We fly long mapping and inspection jobs with cameras and scanners too heavy for our present aircraft. We want a battery-powered quadcopter that one person can drive to site, assemble and fly.

1. Wheelbase 1,250 mm, measured diagonally between rotor axes. 100 aircraft a year.
2. Payload 10 kg. The aircraft weighs 10 kg with batteries.
3. Hover for 2 hours without payload, drawing about 700 W at 51.8 V nominal.
4. 98 N peak thrust from each rotor, for gusts.
5. The payload bolts under the body with four M4 screws on a 60 mm square. Leave it 180 x 180 mm and 250 mm of height on the ground. It takes 10 A at battery voltage through an XT60 plug.
6. For transport, no piece is longer than 1,150 mm. Taking it apart needs no tools, except one small hand tool for the propellers.
7. Batteries change without tools and stay in place under 2 g upward. Landings reach 2 g, sometimes with the feet dragging.
8. Rain and dust to IP55.
9. A control on the aircraft stops all motors even if the flight computer has failed.
10. Heading must not depend on a compass alone. Our satellite receivers need their antennas at least 500 mm apart, with open sky above.
11. Build cost below 7,000 euros with batteries, and no more than 15,000 euros of tooling in all.
12. We are a small aircraft builder with machining, sheet-metal, printing and assembly shops. Our suppliers cover composites, castings, extrusions, plastics, rubber, springs, circuit boards and surface treatment.

# The design

**What has to be lifted**

Ten kilograms of aircraft and ten of payload weigh 196 N, so each rotor hovers at 49 N and peaks at 98 N. A 1,250 mm diagonal on a square puts the rotors 884 mm apart. A 32 inch propeller (813 mm) leaves a 71 mm tip gap. A 34 inch one would leave 20 mm, too little for flexing blades. A 28 inch one needs about 14 % more induced power for the same lift, and the 2 hour target cannot spare that. So 32 x 11 inch it is, like hands on the diagonals so that yaw control works.

I drive the propellers directly. A geared motor would be smaller, but adds a gearbox to seal and maintain at each corner. A 100 mm outer-rotor motor of 85 rpm/V gives 60 / (2π x 85) = 0.112 N m/A, so 32 A makes 3.6 N m. I estimate 3.6 N m at 2,940 rpm for 98 N. Torque follows thrust, so full hover takes 1.8 N m against 2 N m rated. The thrust passes to the lower of two 6801 bearings, whose static rating is about 1 kN. A wave washer preloads the pair.

**Two booms on a spine**

An X of four arms gives shorter pieces, but needs four structural joints, each with power contacts. Two parallel booms joined by a spine need two. The boom is then the longest piece: 884 + 100 = 984 mm over the motors, inside 1,150. The spine also holds the satellite antennas 590 mm apart. Each is 466 mm from the nearest rotor axis, so a 406.5 mm blade never passes over it.

The booms are 35 x 33 mm carbon tube. At the saddle's end a rotor bends them with 98 N x 380 mm = 37 N m, or 42 MPa on 883 mm³. Both rotors of a boom bend the 55 x 52.6 mm spine at the body with 196 N x 224 mm = 44 N m, or 16 MPa. At the antenna lead's hole further out the plain stress is 12 MPa; three times that is still under 40. The bulkhead's dowel hole sees three times the 16, or about 50, of the several hundred that such tube bears.

**A joint that opens by hand**

A screwed split clamp would hold the boom but needs a key. Instead a saddle bonded to the boom bears on the flat face of a tee on the spine, and two hinged straps with over-centre cam levers pull it home. Full thrust at one end only twists the joint with 98 N x 0.442 m = 43 N m. Two dowels 72 mm apart take 600 N each from this. With half the lift added, one sees 650 N, or 33 MPa shear if it is the thinner. They are 5 and 6 mm, so the boom goes on one way up only.

Each strap should press with about 860 N. Tipping the saddle over the edge of its 59 mm disc then takes 2 x 860 N x 29.5 mm, about 50 N m. Two feet dragging along the spine at half their 2 g load give 98 N x 0.361 m + 196 N x 0.021 m = 39 N m about the disc's top edge. So the rubber liners' creep may cost a fifth of the preload at most, which has to be measured, warm too. An M4 adjuster under each cam sets the force and takes up wear. Lying only 20 degrees past centre, a lever alone could be knocked open in flight and free a boom. So a staple on each strap stands through a slot in the lever, and a spring clip pushed through the staple by hand bars the lever's way. A floating connector parts with the boom.

**Legs, batteries and payload**

The legs fold inward under the boom into printed clips. The foot meets the ground 60 mm outboard of its pivot, so in a straight landing the ground presses the leg's head against the motor mount and the sprung latch carries nothing. A foot dragged inward at half its load does reach the latch: (49 N x 303 mm - 98 N x 60 mm) / 25 mm is about 360 N. Dragged outward, the 16 x 14 mm leg tube sees (98 N x 38 mm + 49 N x 275 mm) / 166 mm³, about 103 MPa.

A battery under the belly would take some 80 mm of the payload's height and leave about 200 of the 250 mm asked for. So two packs hang on the body's sides. Each slides down into a carrier, and one knob on the lid pushes a bolt over each. At 2 g a 2.9 kg pack lifts with 57 N, 23.5 mm beyond the bolt's guide: 1.34 N m on the slotted 9 x 3.8 mm section, or 113 MPa in 7075. Each pack has seven cells and stays below 30 V in the hand. In series they give 51.8 V and 28 Ah, 1,450 Wh.

The payload plate is a 4.5 mm milled frame screwed through the floor into two body frames. At 2 g it sees 39 MPa beside the payload threads.

**Making a hundred a year**

The cost limit decides the body. Hand-laid carbon would save about 0.2 kg on shell and lid, but costs lay-up hours on every aircraft. I press both from 1.21 mm 5052 sheet, with 45 degree chamfers that open bends allow. End plates and tray are routed from phenolic laminate. Tees, saddles, frames and mounts are milled from 6061, and highly loaded clamp and leg pieces from 7075. At these numbers casting tools would not pay. Shafts, pins and caps are turned. The four pack half cases are one moulding, so 400 a year share one PC-ABS tool. The feet use a simple rubber mould. Leg clips, knob grip and outlet cover are printed. I buy tubes, propellers, cells, motor sets, controllers, autopilot, radios and connectors.

**Wiring and stopping**

Pack leads meet at a power board on the body's floor. I estimate 112 A at peak for the motors, 56 A to each boom, through boom connectors rated 70 A. At 42 V, almost empty, the same power takes 69 A. That is too close for an estimate, and it overloads the feeders' XT60 plugs at the board (60 A) and, with 35 A, each controller's XT30 (30 A). Larger connectors or a power limit at low charge must be settled. Feeders run twisted along the spine's floor, so that their fields cancel near the compasses. Boom leads lie in waves, which lets a motor mount come off far enough to reach its plugs. Each controller sits on an aluminium cradle that leads its heat into the mount. The arming switch feeds the enable input of all four controllers through the power board, without the autopilot.

**Building and servicing it**

Frames and bulkheads go into the open shell first, then payload plate, power board and carriers. Spine tubes and tees are bonded next, then antennas, radios and autopilot are fitted. The lid closes with twelve screws. Motors are built separately and screwed to loose mounts, where their phase leads are plugged in before the boom closes the mount. Booms, packs and propellers come last. In service, booms, legs and packs need only hands; the propellers need one 2.5 mm key.

**Check against the brief**

- Wheelbase: met, 1,250 mm.
- Payload 10 kg: to be tested. At the real mass below, hover takes an estimated 1.9 of the rated 2 N m, a thin margin.
- Own mass 10 kg: missed. My tally is about 11.2 kg; machined joints and the sheet body cost the difference. 1.2 kg must come out: a carbon body would give 0.2, lighter cells of equal energy and leaner joints the rest; all three have to be worked out against the cost limit, and the cells also for the motors' 112 A peak (138 A at 42 V) plus the payload's 10 A.
- Two hours at 700 W: missed. At 10 kg the packs would last 1,450 / 700 = 2.1 h. Hover power grows with mass to the power 1.5, so expect about 830 W and 1.75 h, to empty cells. The mass cut restores the two hours only on paper: 50 Wh to spare is under 4 %, and the 700 W is itself approximate, so a timed hover at 10 kg must confirm them. The 51.8 V is met.
- Peak thrust 98 N: the tubes and the boom joint carry it on paper; the motor's output is to be tested, and the plugs don't yet carry its current at low charge.
- Payload room and interface: met, with 282 mm under the plate's screw heads against 250, and the nearest aerial 105 mm from the middle against 90.
- Transport: met, 984 mm. The propeller and hub screws come out each time, and fresh thread locker would cure for hours. So they have nylon patches instead, and are renewed after five fittings.
- Battery change: met, no tools. Retention at 2 g and hard landings: to be tested.
- IP55: missed as modelled. The body has foam seals, but the motors are open and rely on bearing shields, varnish and potting. The model still lists plain 6801 bearings; sealed ones must be ordered. The pack cases have open windows, so these need covers or the cell blocks a sealed wrap. Then the whole has to be tested.
- Independent stop: missed. The switch cuts all four controllers without the autopilot, which is to be tested, but it sits behind running blades. So a hand-held radio stop with its own receiver must open the same enable line, but only on command: a lost signal must not drop the aircraft. Its band beside the two other radios, its aerial's place outside the metal body and its guard against false commands have to be worked out.
- Antennas: met, 590 mm. Heading from the pair isn't shown: the receivers must be specified for moving-baseline use and tried without the compasses.
- Cost and tooling: not costed; both totals are due before release. The pressed body, the shared case mould and the printed small parts serve them.

I see two more weak spots, and both stay open. There is no contactor in the supply; lifting out a pack isolates the aircraft. A contactor or a hand-pulled isolating plug must be added. The rotors have no mechanical brake; the controllers' braking must also work once the enable line opens, and has to be timed.

The model that follows has none of these yet: the radio stop, the mass cut, the sealing of packs and bearings, the answer to the connectors' overload and the supply's isolator. All of them hold up its release.

design.py (build123d, millimetres) builds the pieces and their assembly, and ends with product, the parts list, where each made piece names the folder of its shop programs. Its other words: bodies: what moves as one, the first standing still; joins: how the copies of a body hold; joints: a tree, each at 0 in the pose drawn; after: joints that move first; holds_by: the pair that keeps a setting, or hand, or load; lifted: off the floor for this move; stops: copies that meet at the end of a range; loops: pins that close a linkage; followers: pushed along until they touch; springs: their two ends; cables: drawn only; order: each copy with the way it comes from, and how far; show: about six seconds of the product at work; comes_out: pulls right out; along: threaded on before the wire is fixed; bends: pressed aside as the other moves; in_place: wound, tied or threaded where it sits; carries: the load of its use; yearly: how many are made in a year; spec: the ratings, loads, sizes and flows of such a product; drives: what moves each axis; tools: tool points with their payload; balances: it walks, flies, swims or balances. Part 1 of 3:

FILE: design.py
"""H-frame quadcopter of 1250 mm wheelbase: quick-release booms, folding legs, two side packs."""
from math import atan2, cos, degrees, hypot, radians, sin, sqrt, tan

from build123d import *


# ---------------------------------------------------------------- layout
ROTOR_XY = 442  # rotors on a square of 884
AXIS_Z = 331  # spine and booms above the floor
ROTORS = [("near right", 86, 1), ("near left", 86, -1), ("far left", 99, 1), ("far right", 87, -1)]  # blade angle; 1 turns anticlockwise. Diagonals turn alike, or it could not steer in yaw
GLUE = 0.2  # on the diameter of bonded seats
LEAD_IN = 0.4
PITCH = {2.5: 0.45, 3: 0.5, 4: 0.7}  # ISO 261 coarse
CLEAR = {2.5: 2.9, 3: 3.4, 4: 4.5}
SINK = {3: 6.72, 4: 8.96}  # ISO 10642 heads
PIN_D, DOWEL_GRIP = 4, 0.03  # reamed H7, the play comes off the pin; dowels' holes take the undersize reamer
CLAMP_GRIP, LEG_GRIP = 14.4, 20

# ---------------------------------------------------------------- body
BODY_END, BODY_TOP, BODY_FLAT = 220, 42, 48.5  # half length, half height, half width of floor and lid
BODY_SIDE, BODY_NOSE, BODY_KINK = 57.5, 54, 110  # half width amidships and at the ends; where the taper starts
WALL, BEND_R, DRAFT = 1.21, 2.5, 1  # stock sheet; the sides lean out toward the seam
RIM_Z, SEAL_H, SEAL_FREE, END_GAP, END_SEAL_FREE = 28, 2.5, 3.6, 1, 1.4  # foam seals, squeezed by 30 %
SEAL_WEB, SEAL_FOOT, SEAL_LAP = 2, 5, 2.5  # the lid seal's web behind the seam: thick, below the rim, above the lid's edge
INNER_Z = BODY_TOP - WALL
INNER_CHAMFER = BODY_FLAT + BODY_TOP - WALL * sqrt(2)  # x + z on the inner chamfers
FRAME_T, MID_FRAME_T, FRAME_RIM, FRAME_RING, FRAME_WEB, FRAME_GUSSET = 6, 8, 3, 2.5, 6, 72
END_PLATE_T, COLLAR_L = 1.5, 8
BULKHEAD_Y, TUBE_FRAME_Y, MID_FRAME_Y = BODY_END - END_PLATE_T - FRAME_T / 2, 160, 54
LID_SCREW_X, FLOOR_SCREW_X, SIDE_SCREW_Z = 51.4, 42, -17
VENT_X, VENT_W, VENT_ZS, END_SCREW_X = 46, 6, [(4, 25), (-20, -1)], 38
MEMBRANE_W, MEMBRANE_ZS, MEMBRANE_T = 8, (-22, 27), 0.3
GROOVE_X, GROOVE_YS, GROOVE_W, GROOVE_DEPTH, GROOVE_RS = 20, (72, 142), 1.6, 0.4, (3, 10)  # the two U marks on the lid
BLOCK_Y, BLOCK_Z, BLOCK_W, BLOCK_H, BLOCK_T, BLOCK_HOLE = 146, -1, 18, 42, 9, 12  # outlet cover and arming switch
GROMMET_HOLE, GROMMET_GRIP, OUTLET_LEAD, OUTLET_LEAD_Y, SIGNAL_LEAD = 8, 0.4, 2.4, 1.4, 2.5  # each lead has its own hole in a bush
PORT_Y, PORT_Z, PORT_HOLE = 200, -17, 6.5  # SMA bulkhead
SMA_D, SMA_PITCH, SMA_ZS, SMA_NUT_D = 6.35, 25.4 / 36, (5, 10), 9  # SMA thread 1/4-36, and where the aerial's nut grips it
BELLY_PORT, AERIAL_D, AERIAL_L = (-30, -110), 8, 52  # both aerials point down, outside the metal
PAYLOAD_W, PAYLOAD_L, PAYLOAD_T, PAYLOAD_BAR, PAYLOAD_SCREW_X, PAYLOAD_HOLES = 74, 120, 4.5, 13, 30, 60
BOARD_W, BOARD_L, BOARD_T, BOARD_HOLE_X, BOARD_HOLE_Y, STANDOFF_H = 72, 96, 1.6, 19, 42, 8
PACK_PAD, FEED_Y, FEED_PITCH, OUTLET_SOCKET, FUSE_PEG = (28, 7.5), 38, 7.2, (29.5, 35), (19.25, 24)  # on the board: M4 terminals, XT60 and XT30 sockets, fuse holder
AVIONICS_SOCKET, STATUS_SOCKET, STOP_SOCKET, ENABLE_SOCKET, PACK_DATA_SOCKET = (24, -29), (-12, 12), (-12, 3), (29, -42), (31, -19)  # JST-GH; the last two at both ends
FEED_MOUTH, FEED_Z, TERMINAL_H, SIGNAL_PLUG_H, OUTLET_PLUG_H = FEED_Y + 15.4, 4.2, 6, 6, 10  # the sockets' and terminals' catalogue sizes
TRAY_W, TRAY_L, TRAY_T, DAMPER_X, DAMPER_H, STUB_Z = 80, 120, 1.5, 34, 8, -2
PILOT_SIZE, RADIO_SIZE, RECEIVER_SIZE, RADIO_Y = (44, 84, 13), (34, 56, 13), (26, 44, 11), 108

# ---------------------------------------------------------------- pack lock
CRANK_R, CRANK_LOBE, CRANK_EDGE, CRANK_T, CRANK_Z, GRIP_ANGLE = 27, 30, 5.5, 4, 42.4, 45
GRIP_L, GRIP_W, GRIP_H, GRIP_SCREW = 70, 20, 10, 20
SPIGOT_D, WAVE_GAP, HUB_BOSS_D, KNOB_OPEN = 8, 0.7, 24, 105.2
DETENT_R, BALL_D, DIMPLE_D = 9.5, 4, 2.6  # two balls click into the hub at both ends of the knob's travel
DETENT_SPRING_D, DETENT_SPRING_L, DETENT_SPRING_FREE = 3.8, 8, 10.3  # 7 N each
GLAND_D, GLAND_H, O_RING_CORD = 9.5, 1.6, 1  # the knob's O-ring is squeezed by a fifth
SPIGOT_PLAY, SPIGOT_LEAD, SPIGOT_LEAD_ANGLE = 0.06, 1, 20  # the spigot's tapered end opens the O-ring, ISO 3601-2
GUIDE_X, GUIDE_D, STOP_XY, STOP_D = 43, 8, (30.2, -7.35), 5
LOCK_PLATE_W, LOCK_PLATE_T = 22, 3
BOLT_L, BOLT_W, BOLT_T, BOLT_SLOT, BOLT_Z = 64, 9, 3.8, (15.5, 57.5), CRANK_Z + CRANK_T

# ---------------------------------------------------------------- packs: x out from the body's side
CARRIER_T, CARRIER_HALF, CARRIER_ZS, LEDGE_Z, CARRIER_SCREW_ZS = 8.5, 59, (-32, 27), -16, (-24, 18)
REBATE_HALF, REBATE_T, LIP_HALF, SLIDE_PLAY, MOUTH_FLARE = 47, 4.5, 42, 0.15, 2.5
HANGER_T, HANGER_GAP, HANGER_BAR, TONGUE_W, TONGUE_T, TONGUE_PLAY = 12.5, 29, 8, 40, 6, 0.2
SOCKET_HALF, SOCKET_H, SOCKET_TAIL, TAIL_SIZE, PLUG_HALF = 17, 12, 6, (27, 6.5), 15  # blade connector
BLADE_XS, BLADE_YS, BLADE_H, DATA_PIN_YS, CONTACT_PLAY = (4, 5.5), (6, 13), 7, (-2.5, 0, 2.5), 0.03
GASKET_T, GASKET_FREE, FLOAT, EAR_T, PLUG_EAR = 1, 1.5, 0.5, 3, (6.3, 21)  # both plugs float on shoulder screws
PACK_L, PACK_W, PACK_H, PACK_Z = 273, 80, 78, 3  # 273 x 92.5 x 82.5 with the hanger
RIB_PROUD, RIB_Y, RIB_W, CAP_T, NUB = 2.5, 42, 8, 6, 7
CASE_WALL, CASE_DRAFT = 2.7, 0.5  # the wall at the closed end
TOP_WINDOW_W, SIDE_WINDOW_H, WINDOW_YS = 38, 56, [(9, 33), (53, 122)]
RAIL_XS, RAIL_PROUD, DOT_D, DOT_DEPTH, DOT_PITCH = (20.5, 25), 1.5, 2.2, 0.8, 14  # rails beside the top windows; screw marks on the middle rib and the end caps
INSERT_Y, INSERT_Z, INSERT_BOSS_D, INSERT_BOSS_H, INSERT_HOLE = 35, 13, 8, 4, 5.5
CELL_SIZE, BAND_T, BAND_W, CELL_PAD_T, CELL_PAD_W = (65.5, 264, 63.5), 4, 16, 2.5, 50  # foam leaves the cells 4 to swell

# ---------------------------------------------------------------- spine and antenna housings
SPINE_D, SPINE_BORE, SPINE_FROM = 55, 52.6, 156  # bore and inner end
ANTENNA_Y, ANTENNA_L, ANTENNA_W, ANTENNA_ZS, ANTENNA_LID_T = 240, 80, 46, (23, 44), 3
ANTENNA_WALL, ANTENNA_FLOOR, ANTENNA_WIRE_Y, ANTENNA_BOSS_R, ANTENNA_SEAL_W = 2.8, 29, 35, 4.2, 1.8
SKIRT_YS, SKIRT_X, SKIRT_Z, SKIRT_SCREW_X, SKIRT_SCREW_YS, SKIRT_SEAT_Z = (6, 36), 36.5, -10, 32.5, (13, 29), -3
ANTENNA_SCREWS = [(19.5, -3.5), (-19.5, -3.5), (19.5, -39), (-19.5, -39), (0, -76.5)]
YOKE_GAP, YOKE_T, YOKE_RING = 1, 5, 2

# ---------------------------------------------------------------- tee and clamps: y from the boom's axis toward the body
BOOM_D, BOOM_BORE, SLEEVE_BORE, MID_SLEEVE_BORE, MID_SLEEVE_L, MID_SLEEVE_X = 35, 33, 30.6, 28.8, 22, 51  # bores and sleeves
FACE_Y, TEE_WALL, TEE_FLANGE_T, TEE_FLANGE_H, TEE_D, TEE_END_Y = 21, 3, 6, 24, 59, 64
TEE_FLOOR, TEE_BAND, TEE_LEDGE, PLUG_POCKET = 10, 23, 2.6, 6.2  # the floor is thick only under the tube's end and round the plug
TEE_PAD_W, TEE_PAD_Z, TEE_SCREW_YS, TEE_WINDOW_X, TEE_WINDOW_YS = 12, 31.5, (36, 57), 20, (41.5, 51.5)
SADDLE_L, SADDLE_H, SADDLE_FROM, SADDLE_DISC_T = 124, 29, 11.5, 4
DOWEL_X, DOWEL_DS, DOWEL_L, DOWEL_SEAT, DOWEL_BOSS_R, DOWEL_BOSS_L = 36, (5, 6), 24, 12, 5.7, 14  # two sizes, so that a boom goes on one way up only
NOSE_SIZE, NOSE_L, PLUG_FLANGE, PLUG_SCREW_X, PLUG_L = (18, 9), 7, (36, 14), 13.5, 15  # the dowels locate 4 before the plug's nose enters
SOCKET_WALL, SOCKET_L, SOCKET_FLANGE, SOCKET_FLANGE_T = 2, 12, 4, 1.5
CONTACTS = [*((3.5, (x, 0)) for x in (-5, 5)), *((0.8, (x, y)) for x in (-1.1, 1.1) for y in (-2.2, 2.2))]  # supply; CAN, enable and their ground
CLAMP_X, STRAP_W, STRAP_T, LEVER_W, LEVER_T, LUG_R = 49, 8, 6.5, 10, 2.5, 4.5
LINER_T, PRELOAD, LINER_ANGLES = 1.5, 0.6, (140, 220)  # the strap springs and the liner gives by 0.6 in all: 860 N on the boom
STRAP_PIN, LINK_PIN, CAM_PIN = (12, -25), (13, 27.5), (-15, 27.5)
CAM_R, CAM_THROW, CAM_PAST, CAM_BITE = 6, 2, 20, 0.04  # the cam lies 20 degrees past dead centre, pressed onto its anvil
ANVIL_Y, HEX_AF, HEX_HEAD, THIN_NUT = CAM_PIN[0] + CAM_THROW * cos(radians(CAM_PAST)) + CAM_R - CAM_BITE, 7, 2.8, 2  # the cam bears on an M4 screw's head, which takes up wear
NOSE_YS, NOSE_TOP, NECK_Z, BRIDGE_YS, BRIDGE_T = (-1.6, 6), 31.5, 23.2, (-1, 7), 2.5
TAB_Y, TAB_Z = -12, -37
STAPLE_TIP, STAPLE_ZS, STAPLE_W, LEVER_SLOT_ZS, LEVER_SLOT_W = -28.2, (-12.5, -7.5), 4, (-15, -5), 4.8  # the strap's staple stands through the lever; the slot is taller, as the lever swings off it
LEVER_CLIP, LEVER_CLIP_D, LEVER_CLIP_OUT = (-25.65, -10), 1.6, 20  # the clip's leg lies 0.2 in front of the lever

# ---------------------------------------------------------------- motor mount and leg: x outward from the rotor's axis
MOUNT_FROM, MOUNT_TO, TUBE_END, MOUNT_WALL = -53, 38, -22, 3
COLLAR_R, BARREL_R, CHAMBER_D, PAD_Z, PAD_HALF, PAD_XS, KEEL_Z, KEEL_BLEND = 19.3, 18.3, 33, 20, 14.5, (-36, 32), -19.5, 8.2
PINCH, EAR_R, SLIT_W, SLIT_SAW = (-47.5, -22), 4.5, 1.5, (-45, -38, 50)  # pinch screw; the slitting saw's last place and size
MOUNT_PIN_X, DRAIN_X, DRAIN_D = -30, 11, 2
PHASE_X, PHASE_YS, PHASE_LEAD, PHASE_HOLE = 22.5, (-4.2, 0, 4.2), 3.2, 14  # three leads of 14 AWG
ESC_XS, ESC_W, ESC_ZS, ESC_SCREW_XS, CRADLE_XS = (-46, 14), 24, (-9, 3), (-13, 3), (-20, 8)
ESC_PHASE_Z, ESC_SOCKET_Y, ESC_SOCKET_Z = -6.2, 8.7, -3
LEG_PIN, LEG_OFFSET, SPLAY, LEG_LUG_W, LEG_EYE_R = (19, -28), 17, 10.5, 12, 5
LEG_D, LEG_BORE, LEG_SOCKET_D, LEG_SOCKET_ZS, LEG_SCREW_Z = 16, 14, 22.5, (-32, -10), -23
LATCH_PIN, LATCH_W, LIP_X, LIP_T, HOOK_X, TAIL_X, TAIL_Z, HOOK_PLAY = (43, -3), 8, 45.5, 3, 43, 43.5, 17, 0.2  # the load bears outboard of the pivot and draws the hook in
HEEL_ZS, RAMP, LIP_PLAY = (-17, -12.5), (4.2, 7.9), 0.2  # the latch's heel stops it on the mount; its ramp reaches past the lip's sweep
SPRING_Z, SPRING_D, SPRING_WIRE, SPRING_SEAT, SPRING_FREE = 9, 5, 0.5, 1.5, 11.5
SPRING_L = TAIL_X - MOUNT_TO + 2 * SPRING_SEAT
HEAD_POCKET, HEAD_POCKET_DEPTH = ((9.5, 18.5), (-7, 2)), 2
FOOT_D, FOOT_TOP_D, FOOT_H, FOOT_EDGE, FOOT_SOLE = 32, 22, 20, 4, 5
LEG_L = (AXIS_Z + LEG_PIN[1] + (LEG_OFFSET - FOOT_D / 2 + FOOT_EDGE) * sin(radians(SPLAY)) - FOOT_EDGE) / cos(radians(SPLAY)) + FOOT_EDGE  # pivot to sole
CLIP_X, CLIP_W, CLIP_T, CLIP_MOUTH = 254, 12, 1.6, 13

# ---------------------------------------------------------------- motor: z up from the mount's pad
MOTOR_D, SPOKES, SPOKE_W, MOTOR_PCD, PILOT_D, PILOT_H = 100, 6, 5, 44, 25, 1.5
WEB_T, BASE_RIM, STATOR_BORE, STATOR_D, STATOR_ZS, SLOTS = 4, 1.5, 72, 92, (6, 13), 36
TERMINAL_XS, TERMINAL_W, TERMINAL_ZS = (32.5, 39), 14, (4, 12)  # the windings end in a potted block, which keys the stator in the base's rim
YOKE_BORE, YOKE_ZS, MAGNET_BORE, MAGNET_ZS, POLES = 96.8, (4.5, 15.5), 92.8, (5.5, 13.5), 42
BEARING_ID, BEARING_OD, BEARING_W, BEARING_ZS, INNER_RING_D = 12, 21, 5, (3, 23), 14.8  # 6801 with C3 play
TOWER_Z, BEARING_SEAT = BEARING_ZS[1] + BEARING_W, BEARING_OD - 0.015  # the lower seat: N7, tight up to 80 C, and set with retaining compound
PRELOAD_WASHER, PRELOAD_GAP = (16.5, 20.6), 1  # a wave washer under the upper outer ring sets both bearings with 35 N
UPPER_SEAT, UPPER_SEAT_Z = BEARING_OD + 0.03, BEARING_ZS[1] - PRELOAD_GAP  # a slip fit; its slow retaining compound cures once the end cap is tight
BELL_UNDER, BELL_RIM_Z, BELL_ROOT_Z, BELL_HUB_D, BELL_POCKET_D, BELL_TOP = 16, 17.5, 22, 32, 28, 40
BELL_SEAT_Z, BELL_RIM_D, SPOKE_ANGLE = TOWER_Z + 2, 93, 30
CAP_H, HUB_PLATE_D, HUB_PLATE_T, SPARE_HOLE, SPARE_PCD = 2.6, 30, 2, 3, 20
PROP_R, PROP_HUB_D, PROP_HUB_T, PROP_BORE, PROP_PCD, PROP_HOLE = 406.5, 40, 9.7, 10, 23, 4
# radius, leading and trailing edge across, their heights, thickness
BLADE = [(8, 16, -16, 0, 0, 8.8), (24, 17, -17, 0, 0, 8.8), (40, 19, -19, 1, -1.5, 8.4), (55, 24, -29, 3.5, -6, 7.6), (72, 29, -39, 5.5, -11.5, 6.8),
         (100, 32, -41, 7, -14, 6.2), (135, 34, -39, 7.5, -13.5, 5.6), (185, 35, -33, 7, -10, 4.8), (240, 34, -25, 6.5, -5.5, 3.9), (295, 32, -18, 6, -2.5, 3.2),
         (340, 30, -12, 5.5, 0, 2.5), (372, 27, -7, 5, 1, 2), (390, 21, -5, 4.5, 1.5, 1.6), (400, 12, -3.5, 3.5, 2, 1.2), (PROP_R, 1, -3, 2.6, 2.2, 0.6)]

# ---------------------------------------------------------------- helpers
UP, DOWN, RIGHT, LEFT, BACK, FRONT = (0, 0, 1), (0, 0, -1), (1, 0, 0), (-1, 0, 0), (0, 1, 0), (0, -1, 0)
BASED = (Align.CENTER, Align.CENTER, Align.MIN)
CUT = Mode.SUBTRACT
BOTH = (1, -1)


def polar(r, angle, centre=(0, 0)):
    return centre[0] + r * cos(radians(angle)), centre[1] + r * sin(radians(angle))


def facing(at, way):
    return Location(Plane(at, z_dir=way))


def at_y(y):
    """The XZ plane at y; it extrudes toward -y."""
    return Plane.XZ.offset(-y)


def rod(d, length, at, way=UP, mode=Mode.ADD):
    with Locations(facing(at, way)):
        Cylinder(d / 2, length, align=BASED, mode=mode)


def drill(d, depth, at, way=DOWN):
    rod(d, depth, at, way, CUT)


def countersink(d, at, way=DOWN):
    with Locations(facing(at, way)):
        Cone(d / 2, 0, d / 2, align=BASED, mode=CUT)


def seat(d, depth, at, way=DOWN):
    """A bore with its lead-in."""
    drill(d, depth, at, way)
    with Locations(facing(at, way)):
        Cone(d / 2 + LEAD_IN, d / 2, LEAD_IN, align=BASED, mode=CUT)


def tap(size, depth, at, way=DOWN):
    """A blind thread with its run-out."""
    drill(size, depth, at, way)
    drill(size - PITCH[size], depth + 2 * PITCH[size], at, way)


def block(xs, ys, zs, mode=Mode.ADD):
    with Locations(tuple(sum(v) / 2 for v in (xs, ys, zs))):
        Box(*(abs(v[1] - v[0]) for v in (xs, ys, zs)), mode=mode)


def panel(xs, ys, r=0, mode=Mode.ADD):
    """A rectangle from edge to edge in the open sketch."""
    with Locations((sum(xs) / 2, sum(ys) / 2)):
        size = abs(xs[1] - xs[0]), abs(ys[1] - ys[0])
        RectangleRounded(*size, r, mode=mode) if r else Rectangle(*size, mode=mode)


def disc(r, at=(0, 0), mode=Mode.ADD):
    with Locations(at):
        Circle(r, mode=mode)


def shape(points, mode=Mode.ADD):
    area = sum(a[0] * b[1] - a[1] * b[0] for a, b in zip(points, [*points[1:], points[0]]))
    Polygon(*(points if area > 0 else points[::-1]), align=None, mode=mode)


def mirrored(points):
    return [*points, *((-x, y) for x, y in reversed(points))]


def corners(sketch, *places):
    return [min(sketch.vertices(), key=lambda v: hypot(v.X - x, v.Y - y)) for x, y in places]


def tangent(point, r, side, centre=(0, 0)):
    """Where a line from the point touches the circle."""
    dx, dy = point[0] - centre[0], point[1] - centre[1]
    return polar(r, degrees(atan2(dy, dx) + side * atan2(sqrt(dx * dx + dy * dy - r * r), r)), centre)


def turned(*profile):
    """Revolves (radius, z) points about z into the open part."""
    with BuildSketch(Plane.XZ) as section:
        shape(list(profile))
    revolve(section.sketch, Axis.Z)


def side_x(y, z):
    """Half width of the body's outside."""
    return BODY_SIDE - (BODY_SIDE - BODY_NOSE) * max(abs(y) - BODY_KINK, 0) / (BODY_END - BODY_KINK) - (RIM_Z - z) * tan(radians(DRAFT))


def on_side(y, z):
    """A place on the body's right side: x square to the wall, z up along it."""
    yaw = degrees(atan2(BODY_SIDE - BODY_NOSE, BODY_END - BODY_KINK)) * (abs(y) > BODY_KINK) * (1 if y > 0 else -1)
    return Pos(side_x(y, z), y, z) * Rot(0, 0, yaw) * Rot(0, DRAFT, 0)


def spot(place, at=(0, 0, 0)):
    return tuple((place * Pos(*at)).position)


def heading(place, way):
    return tuple(Vector(spot(place, way)) - place.position)


def drill_at(place, d, depth, proud=1):
    """A hole under a screw's seat."""
    drill(d, depth + proud, spot(place, (0, 0, proud)), heading(place, DOWN))


def leg_frame(x, z):
    """A point of the mount, seen from the leg's pivot along the leg."""
    dx, dz = x - LEG_PIN[0], z - LEG_PIN[1]
    return polar(hypot(dx, dz), degrees(atan2(dz, dx)) - SPLAY)


# seats on the body, in the body's coordinates; a seat's z points out of the work, but on BLOCK_SEATS x does
TURNS = [Rot(0, 0, 0), Rot(0, 0, 180)]
FLANK = on_side(0, 0)
LID_SCREW_Z = BODY_FLAT + BODY_TOP - LID_SCREW_X
LID_SEATS = [t * facing((s * LID_SCREW_X, -y, LID_SCREW_Z), (s, 0, 1)) for t in TURNS for y in (MID_FRAME_Y, TUBE_FRAME_Y, BULKHEAD_Y) for s in BOTH]
FLOOR_SEATS = [t * facing((s * FLOOR_SCREW_X, -y, -BODY_TOP), DOWN) for t in TURNS for y in (TUBE_FRAME_Y, BULKHEAD_Y) for s in BOTH]
SIDE_SEATS = [t * facing((side_x(BULKHEAD_Y, SIDE_SCREW_Z), s * BULKHEAD_Y, SIDE_SCREW_Z), heading(on_side(s * BULKHEAD_Y, 0), RIGHT)) for t in TURNS for s in BOTH]
CARRIER_SEATS = [t * FLANK * facing((CARRIER_T, s * MID_FRAME_Y, z), RIGHT) for t in TURNS for s in BOTH for z in CARRIER_SCREW_ZS]
PAYLOAD_SEATS = [t * facing((s * PAYLOAD_SCREW_X, -MID_FRAME_Y, -BODY_TOP - PAYLOAD_T), DOWN) for t in TURNS for s in BOTH]
BOARD_HOLES = [(s * BOARD_HOLE_X, t * BOARD_HOLE_Y) for s in BOTH for t in BOTH]
PACK_PADS = [(s * PACK_PAD[0], t * PACK_PAD[1]) for s in BOTH for t in BOTH]
DAMPER_XYS = [(s * DAMPER_X, t * MID_FRAME_Y) for t in (-1, 1) for s in BOTH]
BLOCK_SEATS = [t * on_side(BLOCK_Y, BLOCK_Z) for t in TURNS]
PORT_SEATS = [on_side(PORT_Y, PORT_Z) * Rot(0, 90, 0), facing((*BELLY_PORT, -BODY_TOP), DOWN)]  # data, control
SOCKET_Z = LEDGE_Z - SOCKET_H / 2
MOTOR_HOLES = [polar(MOTOR_PCD / 2, a) for a in (30, 150, 210, 330)]
PROP_HOLES = [polar(PROP_PCD / 2, a) for a in (45, 135, 225, 315)]
SPARE_HOLES = [polar(SPARE_PCD / 2, a) for a in (0, 90, 180, 270)]


# ---------------------------------------------------------------- body
def hull(rim, inset=0, past=0):
    """Floor and sides from z = -BODY_TOP up to the rim, less inset; past runs it on beyond the rim and the ends."""
    lean, floor, slope, top = tan(radians(DRAFT)), inset - BODY_TOP, BODY_FLAT + BODY_TOP - inset * sqrt(2), rim + past + 5
    with BuildPart() as body:
        for y in (BODY_END + past, BODY_KINK, -BODY_KINK, -BODY_END - past):
            side = side_x(y, RIM_Z) - inset
            knee = (side - (rim + slope) * lean) / (1 - lean)
            bends = mirrored([(slope + floor, floor), (knee, knee - slope), (side + (top - rim) * lean, top)])
            with BuildSketch(at_y(y)) as section:
                shape(bends)
                fillet(corners(section, *bends[:2], *bends[-2:]), BEND_R + WALL - inset)
        loft(ruled=True)
        split(bisect_by=Plane.XY.offset(rim + past), keep=Keep.BOTTOM)
    return body.part


def tail_outline(more=0):
    """The pack socket's tail, where it passes the wall."""
    with BuildSketch() as outline:
        with Locations((0, SOCKET_Z)):
            RectangleRounded(TAIL_SIZE[0] + 2 * more, TAIL_SIZE[1] + 2 * more, 2.7 + more)
    return outline.sketch


def make_shell():
    with BuildPart() as shell:
        add(hull(RIM_Z))
        add(hull(RIM_Z, WALL, 5), mode=CUT)
        for seats, size, proud in ((FLOOR_SEATS, 3, 1), (SIDE_SEATS, 2.5, 1), (CARRIER_SEATS, 3, -CARRIER_T + 1), (PAYLOAD_SEATS, 4, -PAYLOAD_T + 1)):
            for place in seats:
                drill_at(place, CLEAR[size], 4 - proud, proud)
        for x, y in BOARD_HOLES:
            drill(CLEAR[3], 2 * WALL, (x, y, -BODY_TOP), UP)
        for turn, place, d in zip(TURNS, BLOCK_SEATS, (GROMMET_HOLE, BLOCK_HOLE)):
            drill_at(place * facing((0, 0, BLOCK_H / 6), RIGHT), d, 3)
            extrude(turn * FLANK * Location(Plane.YZ) * tail_outline(0.3), 2 * WALL, both=True, mode=CUT)
        for place in PORT_SEATS:
            drill_at(place, PORT_HOLE, 3)
    return shell.part


def groove_path(r):
    """The middle line of a U mark that opens toward +y."""
    y0, y1 = GROOVE_YS
    with BuildLine() as line:
        FilletPolyline((-GROOVE_X, y1), (-GROOVE_X, y0), (GROOVE_X, y0), (GROOVE_X, y1), radius=r)
    return line.wire()


def make_lid():
    rim = -RIM_Z - SEAL_H
    with BuildPart() as lid:
        add(mirror(hull(rim), Plane.XY, mode=Mode.PRIVATE))
        add(mirror(hull(rim, WALL, 5), Plane.XY, mode=Mode.PRIVATE), mode=CUT)
        for place in LID_SEATS:
            drill_at(place, CLEAR[2.5], 2)
        for d, xy in ((HUB_BOSS_D, (0, 0)), (GUIDE_D, (GUIDE_X, 0)), (GUIDE_D, (-GUIDE_X, 0)), (STOP_D, STOP_XY)):
            drill(d + 0.5, 2 * WALL, (*xy, BODY_TOP))
        for turn, r in zip((180, 0), GROOVE_RS):
            with BuildSketch(Plane.XY.offset(BODY_TOP)):
                SlotArc(groove_path(r), GROOVE_W, rotation=turn)
            extrude(amount=-GROOVE_DEPTH, mode=CUT)
    return lid.part


def make_lid_seal():
    # T profile: its web is stuck inside the shell and laps behind the lid's side, its tongue fills the seam. The web is snipped off at the bulkheads
    low, high, edge = RIM_Z, RIM_Z + SEAL_FREE, RIM_Z + SEAL_H
    tongue = [(0, low), (0, high), (-WALL, high), (-WALL, low)]
    web = [(-WALL, RIM_Z - SEAL_FOOT), (-WALL, low), *tongue[:3], (-WALL - SEAL_WEB / 2, edge + SEAL_LAP), (-WALL - SEAL_WEB, edge + SEAL_LAP), (-WALL - SEAL_WEB, RIM_Z - SEAL_FOOT)]
    inside = BULKHEAD_Y - FRAME_T / 2
    with BuildPart() as seal:
        for points, ys in ((web, (-inside, -BODY_KINK, BODY_KINK, inside)), (tongue, (inside, BODY_END)), (tongue, (-inside, -BODY_END))):
            for y in ys:
                with BuildSketch(at_y(y)):
                    shape([(side_x(y, min(z, low)) + x, z) for x, z in points])
            loft(ruled=True)
    return seal.part


def frame_outline(y):
    """The right half of the body's inside at y, from the floor up."""
    low, high = side_x(y, -34) - WALL, side_x(y, RIM_Z) - WALL - 0.15
    return [(INNER_CHAMFER - INNER_Z, -INNER_Z), (low, low - INNER_CHAMFER), (high, INNER_CHAMFER - high), (INNER_CHAMFER - INNER_Z, INNER_Z)]


def round_bends(sketch, outline):
    fillet(corners(sketch, *mirrored(outline)), BEND_R + 0.2)


def seal_notches(y):
    """Room for the lid seal's web in a frame's sides."""
    with BuildSketch() as notches:
        for s in BOTH:
            panel((s * (side_x(y, RIM_Z - SEAL_FOOT) - WALL - SEAL_WEB), s * 2 * BODY_SIDE), (RIM_Z - SEAL_FOOT - 1.7, 2 * BODY_TOP), 1.7)
    return notches.sketch


def lid_threads():
    """Mouth and direction of the lid screws' threads in a frame."""
    return [((s * (LID_SCREW_X - WALL / sqrt(2)), LID_SCREW_Z - WALL / sqrt(2), 0), (-s, -1, 0)) for s in BOTH]


def side_thread(s):
    """Start and direction of a side screw's thread in a bulkhead."""
    x, y, z = heading(SIDE_SEATS[0], DOWN)
    return (s * side_x(BULKHEAD_Y, SIDE_SCREW_Z), SIDE_SCREW_Z, 0), (s * x, z, -y)


def ring_frame(y, collar):
    """A frame round the spine tube, lying flat about z = 0; its y is the body's z. The side webs take the lift to the shell's walls."""
    outline, top, ring = frame_outline(y + FRAME_T / 2), INNER_Z - FRAME_RIM, SPINE_D / 2 + FRAME_RING
    edge = outline[1][0] - FRAME_RIM
    with BuildPart() as frame:
        with BuildSketch(mode=Mode.PRIVATE) as windows:
            shape([(FRAME_WEB, FRAME_WEB), (edge, FRAME_WEB), (edge, FRAME_GUSSET - edge), (FRAME_GUSSET - top, top), (FRAME_WEB, top)])
            disc(ring, mode=CUT)
            fillet(windows.vertices(), 3.5)
            mirror(about=Plane.YZ)
            mirror(about=Plane.XZ)
        with BuildSketch() as face:
            shape(mirrored(outline))
            round_bends(face, outline)
            add(windows.sketch, mode=CUT)
            if not collar:
                add(seal_notches(y + FRAME_T / 2), mode=CUT)
        extrude(amount=FRAME_T / 2, both=True)
        if collar:
            rod(2 * ring, collar, (0, 0, FRAME_T / 2))
        seat(SPINE_D + GLUE, FRAME_T + collar, (0, 0, -FRAME_T / 2), UP)
        drill(PIN_D - DOWEL_GRIP, INNER_Z, (0, INNER_Z, 0), FRONT)  # dowel into the tube
        for at, way in lid_threads():
            tap(2.5, 5.5, at, way)
        for s in BOTH:
            tap(3, 6, (s * FLOOR_SCREW_X, -INNER_Z, 0), BACK)
            if collar:
                drill(2.5, 9, *side_thread(s))
                drill(2.5, FRAME_T, (s * END_SCREW_X, 0, FRAME_T / 2))
    return frame.part


def make_bulkhead():
    return ring_frame(BULKHEAD_Y, COLLAR_L)


def make_tube_frame():
    return ring_frame(TUBE_FRAME_Y, 0)


def make_mid_frame():
    # Open at the top; it backs the pack carriers and carries the tray and the payload plate
    outline, ear, inner, bar = frame_outline(MID_FRAME_Y), TRAY_W / 2 + 2, BODY_SIDE - WALL - 6, 6 - INNER_Z
    stub = [(inner, STUB_Z), (DAMPER_X - 5, STUB_Z), (DAMPER_X - 5, STUB_Z - 5), (inner, STUB_Z - 7)]
    inside = [(ear, INNER_Z), (ear, 30), (inner, 23), *stub, (inner - 1, bar)]
    with BuildPart() as frame:
        with BuildSketch() as face:
            shape([*outline, *inside, *((-x, y) for x, y in reversed([*outline, *inside]))])
            fillet(corners(face, *mirrored([inside[k] for k in (2, 3, 6, 7)])), 3.5)
            round_bends(face, outline)
            add(seal_notches(MID_FRAME_Y), mode=CUT)
        extrude(amount=MID_FRAME_T / 2, both=True)
        for at, way in lid_threads():
            tap(2.5, 5.5, at, way)
        for s in BOTH:
            drill(4, 8, (s * PAYLOAD_SCREW_X, -INNER_Z, 0), BACK)
            drill(3, 8, (s * DAMPER_X, STUB_Z, 0), FRONT)
            for z in CARRIER_SCREW_ZS:
                drill(3, 10, (s * side_x(0, z), z, 0), (-s, tan(radians(DRAFT)), 0))
    return frame.part


def end_outline(less):
    outline = frame_outline(BODY_END)
    with BuildSketch() as face:
        shape(mirrored(outline))
        round_bends(face, outline)
        offset(amount=-less)
    return face.sketch


def vent_strip(s, less=0):
    panel((s * VENT_X - MEMBRANE_W / 2 + less, s * VENT_X + MEMBRANE_W / 2 - less), (MEMBRANE_ZS[0] + less, MEMBRANE_ZS[1] - less), 1.7)


def make_end_plate():
    with BuildPart() as plate:
        extrude(end_outline(END_GAP), END_PLATE_T)
        with BuildSketch(Plane.XY.offset(END_PLATE_T)):  # beds for the membranes
            for s in BOTH:
                vent_strip(s)
        extrude(amount=-MEMBRANE_T, mode=CUT)
        with BuildSketch():
            disc((SPINE_D + GLUE) / 2)
            for s in BOTH:
                disc(CLEAR[2.5] / 2, (s * END_SCREW_X, 0))
                for zs in VENT_ZS:
                    panel((s * (VENT_X - VENT_W / 2), s * (VENT_X + VENT_W / 2)), zs, 1.3)
        extrude(amount=END_PLATE_T, mode=CUT)
    return plate.part


def make_end_seal():
    with BuildPart() as seal:  # round the end plate's edge, against shell and lid
        extrude(end_outline(END_GAP - END_SEAL_FREE), END_PLATE_T)
        extrude(end_outline(END_GAP), END_PLATE_T, mode=CUT)
    return seal.part


def make_vent_membrane():
    with BuildPart() as membrane:  # lets air through and keeps rain out
        with BuildSketch(Plane.XY.offset(END_PLATE_T - MEMBRANE_T)):
            vent_strip(0, 0.1)
        extrude(amount=MEMBRANE_T - 0.05)
    return membrane.part


def make_payload_plate():
    # Four M4 on a 60 square take the payload
    with BuildPart() as plate:
        with BuildSketch():
            RectangleRounded(PAYLOAD_W, PAYLOAD_L, 6)
            RectangleRounded(PAYLOAD_W - 2 * PAYLOAD_BAR, PAYLOAD_L - 2 * PAYLOAD_BAR + 4, 4, mode=CUT)
        extrude(amount=PAYLOAD_T)
        with GridLocations(2 * PAYLOAD_SCREW_X, 2 * MID_FRAME_Y, 2, 2):
            Hole(CLEAR[4] / 2)
        with GridLocations(PAYLOAD_HOLES, PAYLOAD_HOLES, 2, 2):
            Hole(4 / 2)
    return plate.part


def make_tray():
    with BuildPart() as tray:
        with BuildSketch():
            RectangleRounded(TRAY_W, TRAY_L, 6)
            for s in BOTH:  # cable ways
                panel((s * 26, s * 35), (-42, 42), 4, CUT)
                panel((-24, 24), (s * 46, s * 55), 4, CUT)
            with Locations(*DAMPER_XYS):
                Circle(CLEAR[3] / 2, mode=CUT)
        extrude(amount=TRAY_T)
    return tray.part


def make_power_board():
    with BuildPart() as board:
        with BuildSketch():
            Rectangle(BOARD_W, BOARD_L)
            for d, holes in ((3.2, BOARD_HOLES), (4.3, PACK_PADS), (2.7, [FUSE_PEG])):  # for the board's screws, the terminals' screws and the fuse holder
                with Locations(*holes):
                    Circle(d / 2, mode=CUT)
        extrude(amount=BOARD_T)
    return board.part


def make_outlet_cover():
    # Turns the payload lead down the body's side; x is out from the wall
    with BuildPart() as cover:
        block((0, BLOCK_T), (-BLOCK_W / 2, BLOCK_W / 2), (-BLOCK_H / 2, BLOCK_H / 2))
        chamfer(cover.faces().sort_by(Axis.X)[-1].edges(), 1.5)
        block((0, BLOCK_T - 1.5), (-BLOCK_HOLE / 2, BLOCK_HOLE / 2), (-BLOCK_H / 2, BLOCK_H / 2 - 5), CUT)
    return cover.part


# ---------------------------------------------------------------- pack lock
DIMPLES = [polar(s * DETENT_R, GRIP_ANGLE + turn) for turn in (0, KNOB_OPEN) for s in BOTH]
BALL_Z = CRANK_Z + sqrt(BALL_D**2 - DIMPLE_D**2) / 2
BALL_LIFT = CRANK_Z + BALL_D / 2 - BALL_Z
DETENT_SPRING_Z = BALL_Z + sqrt(BALL_D**2 - (DETENT_SPRING_D - 2 * SPRING_WIRE) ** 2) / 2


def make_lock_plate():
    # Bonded under the lid; its bosses carry the knob and guide the bolts
    with BuildPart() as plate:
        with BuildSketch(Plane.XY.offset(INNER_Z)) as plan:
            RectangleRounded(2 * GUIDE_X + GUIDE_D + 1, LOCK_PLATE_W, 4)
            disc(HUB_BOSS_D / 2 + 4)
            fillet(corners(plan, *((s * HUB_BOSS_D / 2, t * LOCK_PLATE_W / 2) for s in BOTH for t in BOTH)), 3.5)
        extrude(amount=-LOCK_PLATE_T)
        rod(HUB_BOSS_D, CRANK_Z - INNER_Z, (0, 0, INNER_Z))
        rod(STOP_D, BOLT_Z - INNER_Z - 0.4, (*STOP_XY, INNER_Z))
        drill(SPIGOT_D, 10, (0, 0, CRANK_Z))
        seat(GLAND_D, GLAND_H, (0, 0, CRANK_Z))
        for x, y in DIMPLES:
            drill(DIMPLE_D, 1, (x, y, CRANK_Z))
        for s in BOTH:
            rod(GUIDE_D, BOLT_Z - INNER_Z, (s * GUIDE_X, 0, INNER_Z))
            drill(3, 10, (s * GUIDE_X, 0, BOLT_Z))
    return plate.part


SPIGOT_L = CRANK_Z - INNER_Z + LOCK_PLATE_T + WAVE_GAP
SPIGOT_R = (SPIGOT_D - SPIGOT_PLAY) / 2
SPIGOT_END_R = SPIGOT_R - SPIGOT_LEAD * tan(radians(SPIGOT_LEAD_ANGLE))
GRIP_HOLES = [polar(s * GRIP_SCREW, GRIP_ANGLE) for s in BOTH]


def make_crank():
    with BuildPart() as crank:
        with BuildSketch():
            shape([(CRANK_R, 0), polar(CRANK_LOBE, GRIP_ANGLE), (-CRANK_R, 0), polar(-CRANK_LOBE, GRIP_ANGLE)])
            offset(amount=CRANK_EDGE)
        extrude(amount=CRANK_T)
        turned((0, 0), (SPIGOT_R, 0), (SPIGOT_R, SPIGOT_LEAD - SPIGOT_L), (SPIGOT_END_R, -SPIGOT_L), (0, -SPIGOT_L))
        drill(4, CRANK_T + SPIGOT_L, (0, 0, CRANK_T))
        for s, (x, y) in zip(BOTH, GRIP_HOLES):
            drill(3, CRANK_T, (s * CRANK_R, 0, CRANK_T))
            drill(CLEAR[3], CRANK_T, (x, y, 0), UP)
            countersink(SINK[3], (x, y, 0), UP)
        for x, y in DIMPLES[:2]:
            drill(BALL_D + 0.1, CRANK_T, (x, y, 0), UP)
    return crank.part


def make_o_ring():
    with BuildPart() as seal:  # stretched onto the spigot
        Torus((GLAND_D + SPIGOT_D) / 4 - 0.02, O_RING_CORD / 2)
    return seal.part


def make_grip():
    with BuildPart() as grip:
        for z, less in ((0, 0), (GRIP_H - 2, 2), (GRIP_H, 6)):
            with BuildSketch(Plane.XY.offset(z)):
                Ellipse((GRIP_L - less) / 2, (GRIP_W - less) / 2)
        loft(ruled=True)
        for s in BOTH:
            drill(4, 7, (s * GRIP_SCREW, 0, 0), UP)  # M3 heat-set inserts
            drill(DETENT_SPRING_D + 0.5, DETENT_SPRING_Z + DETENT_SPRING_L - BOLT_Z, (s * DETENT_R, 0, 0), UP)
    return grip.part


def make_detent_spring():
    return ring(DETENT_SPRING_D - 2 * SPRING_WIRE, DETENT_SPRING_D, DETENT_SPRING_L)


def make_detent_ball():
    with BuildPart() as ball:
        Sphere(BALL_D / 2)
    return ball.part


def make_bolt():
    with BuildPart() as bolt:
        with BuildSketch():
            SlotCenterPoint((BOLT_L / 2, 0), (0, 0), BOLT_W)
            SlotCenterPoint((sum(BOLT_SLOT) / 2, 0), (BOLT_SLOT[0], 0), PIN_D + 0.1, mode=CUT)
            Circle(PIN_D / 2, mode=CUT)
        extrude(amount=BOLT_T)
    return bolt.part


# ---------------------------------------------------------------- packs
def make_carrier():
    low, high = CARRIER_ZS
    with BuildPart() as carrier:
        with BuildSketch(Plane.YZ):
            panel((-CARRIER_HALF, CARRIER_HALF), CARRIER_ZS, 3)
            panel((-LIP_HALF, LIP_HALF), (LEDGE_Z, high + 5), 2.5, CUT)
            panel((-SOCKET_HALF - 0.1, SOCKET_HALF + 0.1), (LEDGE_Z - SOCKET_H, high), 2.5, CUT)
        extrude(amount=CARRIER_T)
        with BuildSketch(Plane.YZ):  # the rebate that the hanger slides in
            panel((-REBATE_HALF, REBATE_HALF), (LEDGE_Z, high + 5), 2.5)
        extrude(amount=REBATE_T, mode=CUT)
        for z, more in ((high - MOUTH_FLARE, 0), (high, MOUTH_FLARE)):  # its mouth catches a hanger that is offered 2.5 off
            with BuildSketch(Plane.XY.offset(z)):
                panel((-CARRIER_T, REBATE_T + more), (-REBATE_HALF - more, REBATE_HALF + more), 0.5 + more)
        loft(ruled=True, mode=CUT)
        for s in BOTH:
            for z in CARRIER_SCREW_ZS:
                drill(CLEAR[3], CARRIER_T, (0, s * MID_FRAME_Y, z), RIGHT)
    return carrier.part


HANGER_HOLES = [(s * INSERT_Y, PACK_Z + t * INSERT_Z) for s in BOTH for t in BOTH]
BAR_Z = CARRIER_ZS[1] - HANGER_BAR


def make_hanger():
    top, back, wide, narrow = CARRIER_ZS[1], SLIDE_PLAY, REBATE_HALF - SLIDE_PLAY, LIP_HALF - SLIDE_PLAY
    with BuildPart() as hanger:
        with BuildSketch(Plane.YZ.offset(back)):
            panel((-narrow, narrow), (LEDGE_Z, top), 3)
        extrude(amount=HANGER_T - back)
        with BuildSketch(Plane.YZ.offset(back)):
            panel((-wide, wide), (LEDGE_Z, top), 3)
        extrude(amount=REBATE_T - SLIDE_PLAY - back)
        with BuildSketch(Plane.YZ.offset(HANGER_T)) as tongue:  # the bolt passes over its end
            panel((-TONGUE_W / 2, TONGUE_W / 2), (top, BOLT_Z - TONGUE_PLAY))
            panel((-TONGUE_W / 2 - 7, TONGUE_W / 2 + 7), (top - 1, top))
            fillet(corners(tongue, (TONGUE_W / 2, top), (-TONGUE_W / 2, top)), 3.4)
        extrude(amount=-TONGUE_T)
        with BuildSketch(Plane.YZ):
            panel((-HANGER_GAP, HANGER_GAP), (LEDGE_Z - 10, BAR_Z), 4)
        extrude(amount=HANGER_T, mode=CUT)
        for y, z in HANGER_HOLES:
            drill(CLEAR[3], HANGER_T, (back, y, z), RIGHT)
            countersink(SINK[3], (back, y, z), RIGHT)
            drill(INSERT_BOSS_D + 0.3, INSERT_BOSS_H, (HANGER_T, y, z), LEFT)
        for s in BOTH:
            tap(3, 4.2, (PLUG_EAR[0], s * PLUG_EAR[1], BAR_Z), UP)
    return hanger.part


def rib_dip(proud):
    return 0.3 * proud + 0.1


def rib_section(proud):
    """The case's section where it stands proud of the walls; the corners stand out furthest."""
    w, h = PACK_W / 2 - RIB_PROUD + proud, PACK_H / 2 - RIB_PROUD + proud
    dip = rib_dip(proud)
    quarter = [(w - dip, h - NUB - 1), (w, h - NUB), (w, h - 1), (w - 1, h), (w - NUB, h), (w - NUB - 1, h - dip)]
    half = [*((x, -y) for x, y in reversed(quarter)), *quarter]
    with BuildSketch() as section:
        shape(mirrored(half))
    return section.sketch


def pack_room():
    """The inside of half a case; it widens toward the joint."""
    depth, less = PACK_L / 2 - CASE_WALL, 2 * (RIB_PROUD + CASE_WALL)
    with BuildPart() as room:
        for z, wider in ((0, depth * tan(radians(CASE_DRAFT))), (depth, 0)):
            with BuildSketch(Plane.XY.offset(z)):
                RectangleRounded(PACK_W - less + 2 * wider, PACK_H - less + 2 * wider, 1 + wider)
        loft(ruled=True)
    return room.part


def make_pack_case():
    # Half a case, from the joint at z = 0 to its closed end; -x is the side toward the hanger
    length, w, h = PACK_L / 2, PACK_W / 2 - RIB_PROUD, PACK_H / 2 - RIB_PROUD
    rib = (RIB_Y - RIB_W / 2, RIB_Y + RIB_W / 2)
    stations = [(0, 1), (RIB_W / 2, 1), (RIB_W / 2 + RIB_PROUD, 0), (rib[0], 0), (rib[0], 1), (rib[1], 1), (rib[1] + RIB_PROUD, 0), (length - CAP_T, 0), (length - CAP_T, 1), (length, 1)]
    with BuildPart() as case:
        for (z0, p0), (z1, p1) in zip(stations, stations[1:]):
            if z1 > z0:
                loft([Pos(0, 0, z) * rib_section(p * RIB_PROUD) for z, p in ((z0, p0), (z1, p1))], ruled=True)
        with BuildSketch(Plane.XZ):  # pad for the hanger
            shape([(-PACK_W / 2, 0), (1 - w, 0), (1 - w, rib[1] + RIB_PROUD + 1), (-PACK_W / 2, rib[1])])
        extrude(amount=INSERT_Z + 6, both=True)
        with BuildSketch():  # rails
            for s in BOTH:
                for t in BOTH:
                    shape([(s * x, t * y) for x, y in ((RAIL_XS[0] - 0.5, h - 1), (RAIL_XS[1] + 0.5, h - 1), (RAIL_XS[1], h + RAIL_PROUD), (RAIL_XS[0], h + RAIL_PROUD))])
        extrude(amount=length - CAP_T)
        add(pack_room(), mode=CUT)
        for zs in WINDOW_YS:
            with BuildSketch(Plane.XZ):
                panel((-TOP_WINDOW_W / 2, TOP_WINDOW_W / 2), zs, 3)
            extrude(amount=PACK_H, both=True, mode=CUT)
            with BuildSketch(Plane.YZ):
                panel((-SIDE_WINDOW_H / 2, SIDE_WINDOW_H / 2), zs, 3)
            extrude(amount=PACK_W, mode=CUT)
        block((-PACK_W, 0), (-PLUG_NECK[1] / 2 - 2.4 * FLOAT, PLUG_NECK[1] / 2 + 2.4 * FLOAT), (0, PLUG_NECK[0] / 2 + 1.4 * FLOAT), CUT)  # for the plug's neck
        for s in BOTH:  # blind bosses for M3 heat-set inserts; they stand in the hanger and take its shear
            with Locations(facing((-PACK_W / 2, s * INSERT_Z, INSERT_Y), LEFT)):
                Cone(INSERT_BOSS_D / 2 + 0.05, INSERT_BOSS_D / 2, INSERT_BOSS_H, align=BASED)
            drill(4, INSERT_HOLE, (-PACK_W / 2 - INSERT_BOSS_H, s * INSERT_Z, INSERT_Y), RIGHT)
        side, top = PACK_W / 2 - rib_dip(RIB_PROUD), PACK_H / 2 - rib_dip(RIB_PROUD)
        for z, places in ((RIB_W / 4, (-1, 0, 1)), (length - CAP_T / 2, (-1.5, 1.5))):
            for k in places:
                drill(DOT_D, DOT_DEPTH, (side, k * DOT_PITCH, z), LEFT)
                for s in BOTH:
                    drill(DOT_D, DOT_DEPTH, (k * DOT_PITCH, s * top, z), (0, -s, 0))
    return case.part


CELLS_X, LEAD_BAY_X, PLUG_NECK = HANGER_T + PACK_W / 2, HANGER_T + 22, (24.8, 10.8, HANGER_T + 4)


def make_cell_block():
    # Seven cells with their protection board and thermistor; x is out from the body's side
    with BuildPart() as cells:
        with Locations((CELLS_X, 0, PACK_Z)):
            Box(*CELL_SIZE)
        fillet(cells.edges().filter_by(Axis.Y), 2)
        block((0, LEAD_BAY_X), (-18, 18), (PACK_Z - 11, PACK_Z + 11), CUT)
    return cells.part


def make_cell_band():
    with BuildPart() as band:  # round the cells, under a rib of the case
        with BuildSketch(Plane.XZ):
            RectangleRounded(CELL_SIZE[0] + 2 * BAND_T, CELL_SIZE[2] + 2 * BAND_T, 2 + BAND_T)
            RectangleRounded(CELL_SIZE[0], CELL_SIZE[2], 2, mode=CUT)
        extrude(amount=BAND_W / 2, both=True)
    return band.part


def make_cell_pad():
    with BuildPart() as pad:
        Box(CELL_PAD_W, CELL_PAD_T, CELL_PAD_W)
    return pad.part

def make_pack_plug():
    # The pack's live contacts lie inside. It hangs from the hanger's bar, free by 0.5 each way across and by 1 upright, so that no load reaches the blades
    wide, high, back = PLUG_NECK
    xs, foot = (1.2, HANGER_T - 2 * FLOAT), LEDGE_Z + 0.2
    with BuildPart() as plug:
        block(xs, (-PLUG_HALF, PLUG_HALF), (foot, BAR_Z))
        block(xs, (-PLUG_EAR[1] - 4, PLUG_EAR[1] + 4), (BAR_Z - EAR_T, BAR_Z))
        block((xs[1], back), (-wide / 2, wide / 2), (PACK_Z - high / 2, PACK_Z + high / 2))
        for s in BOTH:
            drill(PIN_D + 2 * FLOAT, EAR_T, (PLUG_EAR[0], s * PLUG_EAR[1], BAR_Z))
            for z, more in ((foot, 0.9), (foot + 1.5, CONTACT_PLAY), (foot + BLADE_H + 1, CONTACT_PLAY)):
                with BuildSketch(Plane.XY.offset(z)):
                    panel((BLADE_XS[0] - more, BLADE_XS[1] + more), (s * (BLADE_YS[0] - more), s * (BLADE_YS[1] + more)))
            loft(ruled=True, mode=CUT)
        for y in DATA_PIN_YS:
            drill(1 + 2 * CONTACT_PLAY, BLADE_H, (sum(BLADE_XS) / 2, y, foot), UP)
    return plug.part


def socket_outline():
    with BuildSketch() as outline:
        panel((-SOCKET_HALF, SOCKET_HALF), (LEDGE_Z - SOCKET_H, LEDGE_Z), 2.5)
    return outline.sketch


def make_pack_socket():
    # Two power blades and three data pins stand between the carrier's lips; its leads leave a potted tail
    with BuildPart() as socket:
        extrude(Plane.YZ.offset(GASKET_T) * socket_outline(), CARRIER_T - GASKET_T)
        extrude(Plane.YZ.offset(-SOCKET_TAIL) * tail_outline(), SOCKET_TAIL + GASKET_T)
        for s in BOTH:
            block(BLADE_XS, (s * BLADE_YS[0], s * BLADE_YS[1]), (LEDGE_Z, LEDGE_Z + BLADE_H))
        chamfer(socket.edges().group_by(Axis.Z)[-1], 0.5)
        for y in DATA_PIN_YS:
            rod(1, BLADE_H - 3, (sum(BLADE_XS) / 2, y, LEDGE_Z))
    return socket.part


def make_socket_gasket():
    with BuildPart() as gasket:  # between the socket and the wall, squeezed by a third
        with BuildSketch(Plane.YZ.offset(GASKET_T - GASKET_FREE)):
            add(socket_outline())
            add(tail_outline(), mode=CUT)
        extrude(amount=GASKET_FREE)
    return gasket.part


# ---------------------------------------------------------------- spine
SPINE_TO = ROTOR_XY - FACE_Y - TEE_FLOOR


def make_spine_tube():
    with BuildPart() as tube:
        rod(SPINE_D, SPINE_TO - SPINE_FROM, (0, -SPINE_FROM, 0), FRONT)
        drill(SPINE_BORE, SPINE_TO, (0, 0, 0), FRONT)
        for d, y in [(PIN_D + 0.1, TUBE_FRAME_Y), (PIN_D + 0.1, BULKHEAD_Y), (GROMMET_HOLE, ANTENNA_Y + ANTENNA_WIRE_Y), *((3.1, ROTOR_XY - y) for y in TEE_SCREW_YS)]:
            drill(d, SPINE_D, (0, -y, 0), UP)
    return tube.part


def antenna_plan(less=0):
    r = ANTENNA_W / 2
    with BuildSketch() as plan:
        panel((less - r, r - less), (r - ANTENNA_L, -less))
        disc(r - less, (0, r - ANTENNA_L))
        fillet(plan.vertices().group_by(Axis.Y)[-1], 3)
    return plan.sketch


def antenna_room(more=0):
    """The housing's inside, which passes inboard of the lid's screws."""
    with BuildSketch() as room:
        add(antenna_plan(ANTENNA_WALL))
        with Locations(*ANTENNA_SCREWS):
            Circle(ANTENNA_BOSS_R, mode=CUT)
        offset(amount=-2.5)
        offset(amount=2.5 + more)
    return room.sketch


def make_antenna_seal():
    with BuildPart() as seal:  # the lid squeezes it by a third
        with BuildSketch(Plane.XY.offset(ANTENNA_ZS[1] - GASKET_T)):
            add(antenna_room(ANTENNA_SEAL_W - 0.1))
            add(antenna_room(), mode=CUT)
        extrude(amount=GASKET_FREE)
    return seal.part


SKIRT_HOLES = [(s * SKIRT_SCREW_X, -y) for s in BOTH for y in SKIRT_SCREW_YS]


def make_antenna_housing():
    low, top = ANTENNA_ZS
    bed, r = (SPINE_D + 0.05) / 2, ANTENNA_W / 2
    with BuildPart() as housing:
        extrude(Pos(0, 0, low) * antenna_plan(), top - low)
        with BuildSketch(at_y(-SKIRT_YS[0])) as skirts:
            shape(mirrored([(SKIRT_X, SKIRT_Z), (SKIRT_X, SKIRT_SEAT_Z), (r, low), (r, low + 3)]))
            fillet(corners(skirts, (r, low), (-r, low)), 7)
        extrude(amount=SKIRT_YS[1] - SKIRT_YS[0])
        with BuildSketch(Plane.XZ):
            disc(bed)
            panel((-bed, bed), (SKIRT_Z, 0))
        extrude(amount=ANTENNA_L, mode=CUT)
        extrude(Pos(0, 0, top) * antenna_room(), ANTENNA_FLOOR - top, mode=CUT)
        extrude(Pos(0, 0, top) * antenna_room(ANTENNA_SEAL_W), -GASKET_T, mode=CUT)  # the seal's rebate
        drill(GROMMET_HOLE, 5, (0, -ANTENNA_WIRE_Y, ANTENNA_FLOOR))
        for x, y in ANTENNA_SCREWS:
            tap(2.5, 5.5, (x, y, top))
        for x, y in SKIRT_HOLES:
            drill(6.35, top, (x, y, SKIRT_SEAT_Z), UP)
            drill(CLEAR[3], top, (x, y, SKIRT_SEAT_Z))
    return housing.part


LID_GRID = [*(((x, -8), (x, -42)) for x in (-8, 8)), *(((-14, y), (14, y)) for y in (-14, -26, -38))]
LID_RECESS_D, LID_MARK, LID_SCREW_SEAT = 28, 0.5, 1.2


def make_antenna_lid():
    # Plastic, so that the antenna sees the sky
    with BuildPart() as lid:
        extrude(antenna_plan(), ANTENNA_LID_T)
        with BuildSketch(Plane.XY.offset(ANTENNA_LID_T)):
            disc(LID_RECESS_D / 2, (0, ANTENNA_W / 2 - ANTENNA_L))
            for a, b in LID_GRID:
                SlotCenterPoint(((a[0] + b[0]) / 2, (a[1] + b[1]) / 2), a, GROOVE_W)
        extrude(amount=-LID_MARK, mode=CUT)
        drill(3, 2 * LID_MARK + 0.3, (0, ANTENNA_W / 2 - ANTENNA_L, ANTENNA_LID_T))
        with Locations(*((x, y, ANTENNA_LID_T) for x, y in ANTENNA_SCREWS)):
            CounterBoreHole(CLEAR[2.5] / 2, 2.5, LID_SCREW_SEAT)
    return lid.part


def make_antenna_yoke():
    top, bed = SKIRT_Z - YOKE_GAP, (SPINE_D + 0.05) / 2
    with BuildPart() as yoke:
        with BuildSketch(at_y(-SKIRT_YS[0])) as face:
            disc(bed + YOKE_RING)
            panel((-SKIRT_X, SKIRT_X), (top - YOKE_T, top))
            panel((-SKIRT_X, SKIRT_X), (top, SKIRT_X), mode=CUT)
            disc(bed, mode=CUT)
            fillet(corners(face, (bed - 3, top - YOKE_T), (3 - bed, top - YOKE_T)), 5)
        extrude(amount=SKIRT_YS[1] - SKIRT_YS[0])
        for x, y in SKIRT_HOLES:
            drill(3, YOKE_T + 2, (x, y, top))
    return yoke.part


def make_gnss_module():
    with BuildPart() as module:  # patch antenna, receiver and compass; its lead comes up beside a keyed JST-GH socket
        block((-14, 14), (-69, -6), (0, 1.6))
        block((-13.5, 13.5), (-68.5, -41.5), (1.6, 9))
        block((-11, 11), (-22, -9), (1.6, 7.6))
        block((-3.5, 3.5), (-22, -20), (2.4, 6.8), CUT)
        drill(GROMMET_HOLE + 1, 2, (0, -ANTENNA_WIRE_Y, 0), UP)
    return module.part


# ---------------------------------------------------------------- tee and clamps
POST_ZS = (STRAP_PIN[1] - LUG_R, LINK_PIN[1] + LUG_R)


DOWELS = [(s * DOWEL_X, d) for s, d in zip(BOTH, DOWEL_DS)]


def keyed(more=0):
    """The boom connector's section, round at one end only; more grows it."""
    (w, h), r = NOSE_SIZE, 2
    with BuildSketch() as section:
        panel((-w / 2 - more, (w - h) / 2), (-h / 2 - more, h / 2 + more))
        fillet(section.vertices().group_by(Axis.X)[0], r + more)
        disc(h / 2 + more, ((w - h) / 2, 0))
    return section.sketch


def plug_flange(more=0):
    with BuildSketch() as outline:
        RectangleRounded(PLUG_FLANGE[0] + 2 * more, PLUG_FLANGE[1] + 2 * more, 3.5 + more)
    return outline.sketch


def tee_window():
    """The window across the tee's top."""
    with BuildSketch() as window:
        panel((-TEE_WINDOW_X, TEE_WINDOW_X), TEE_WINDOW_YS, 4.9)
    return window.sketch
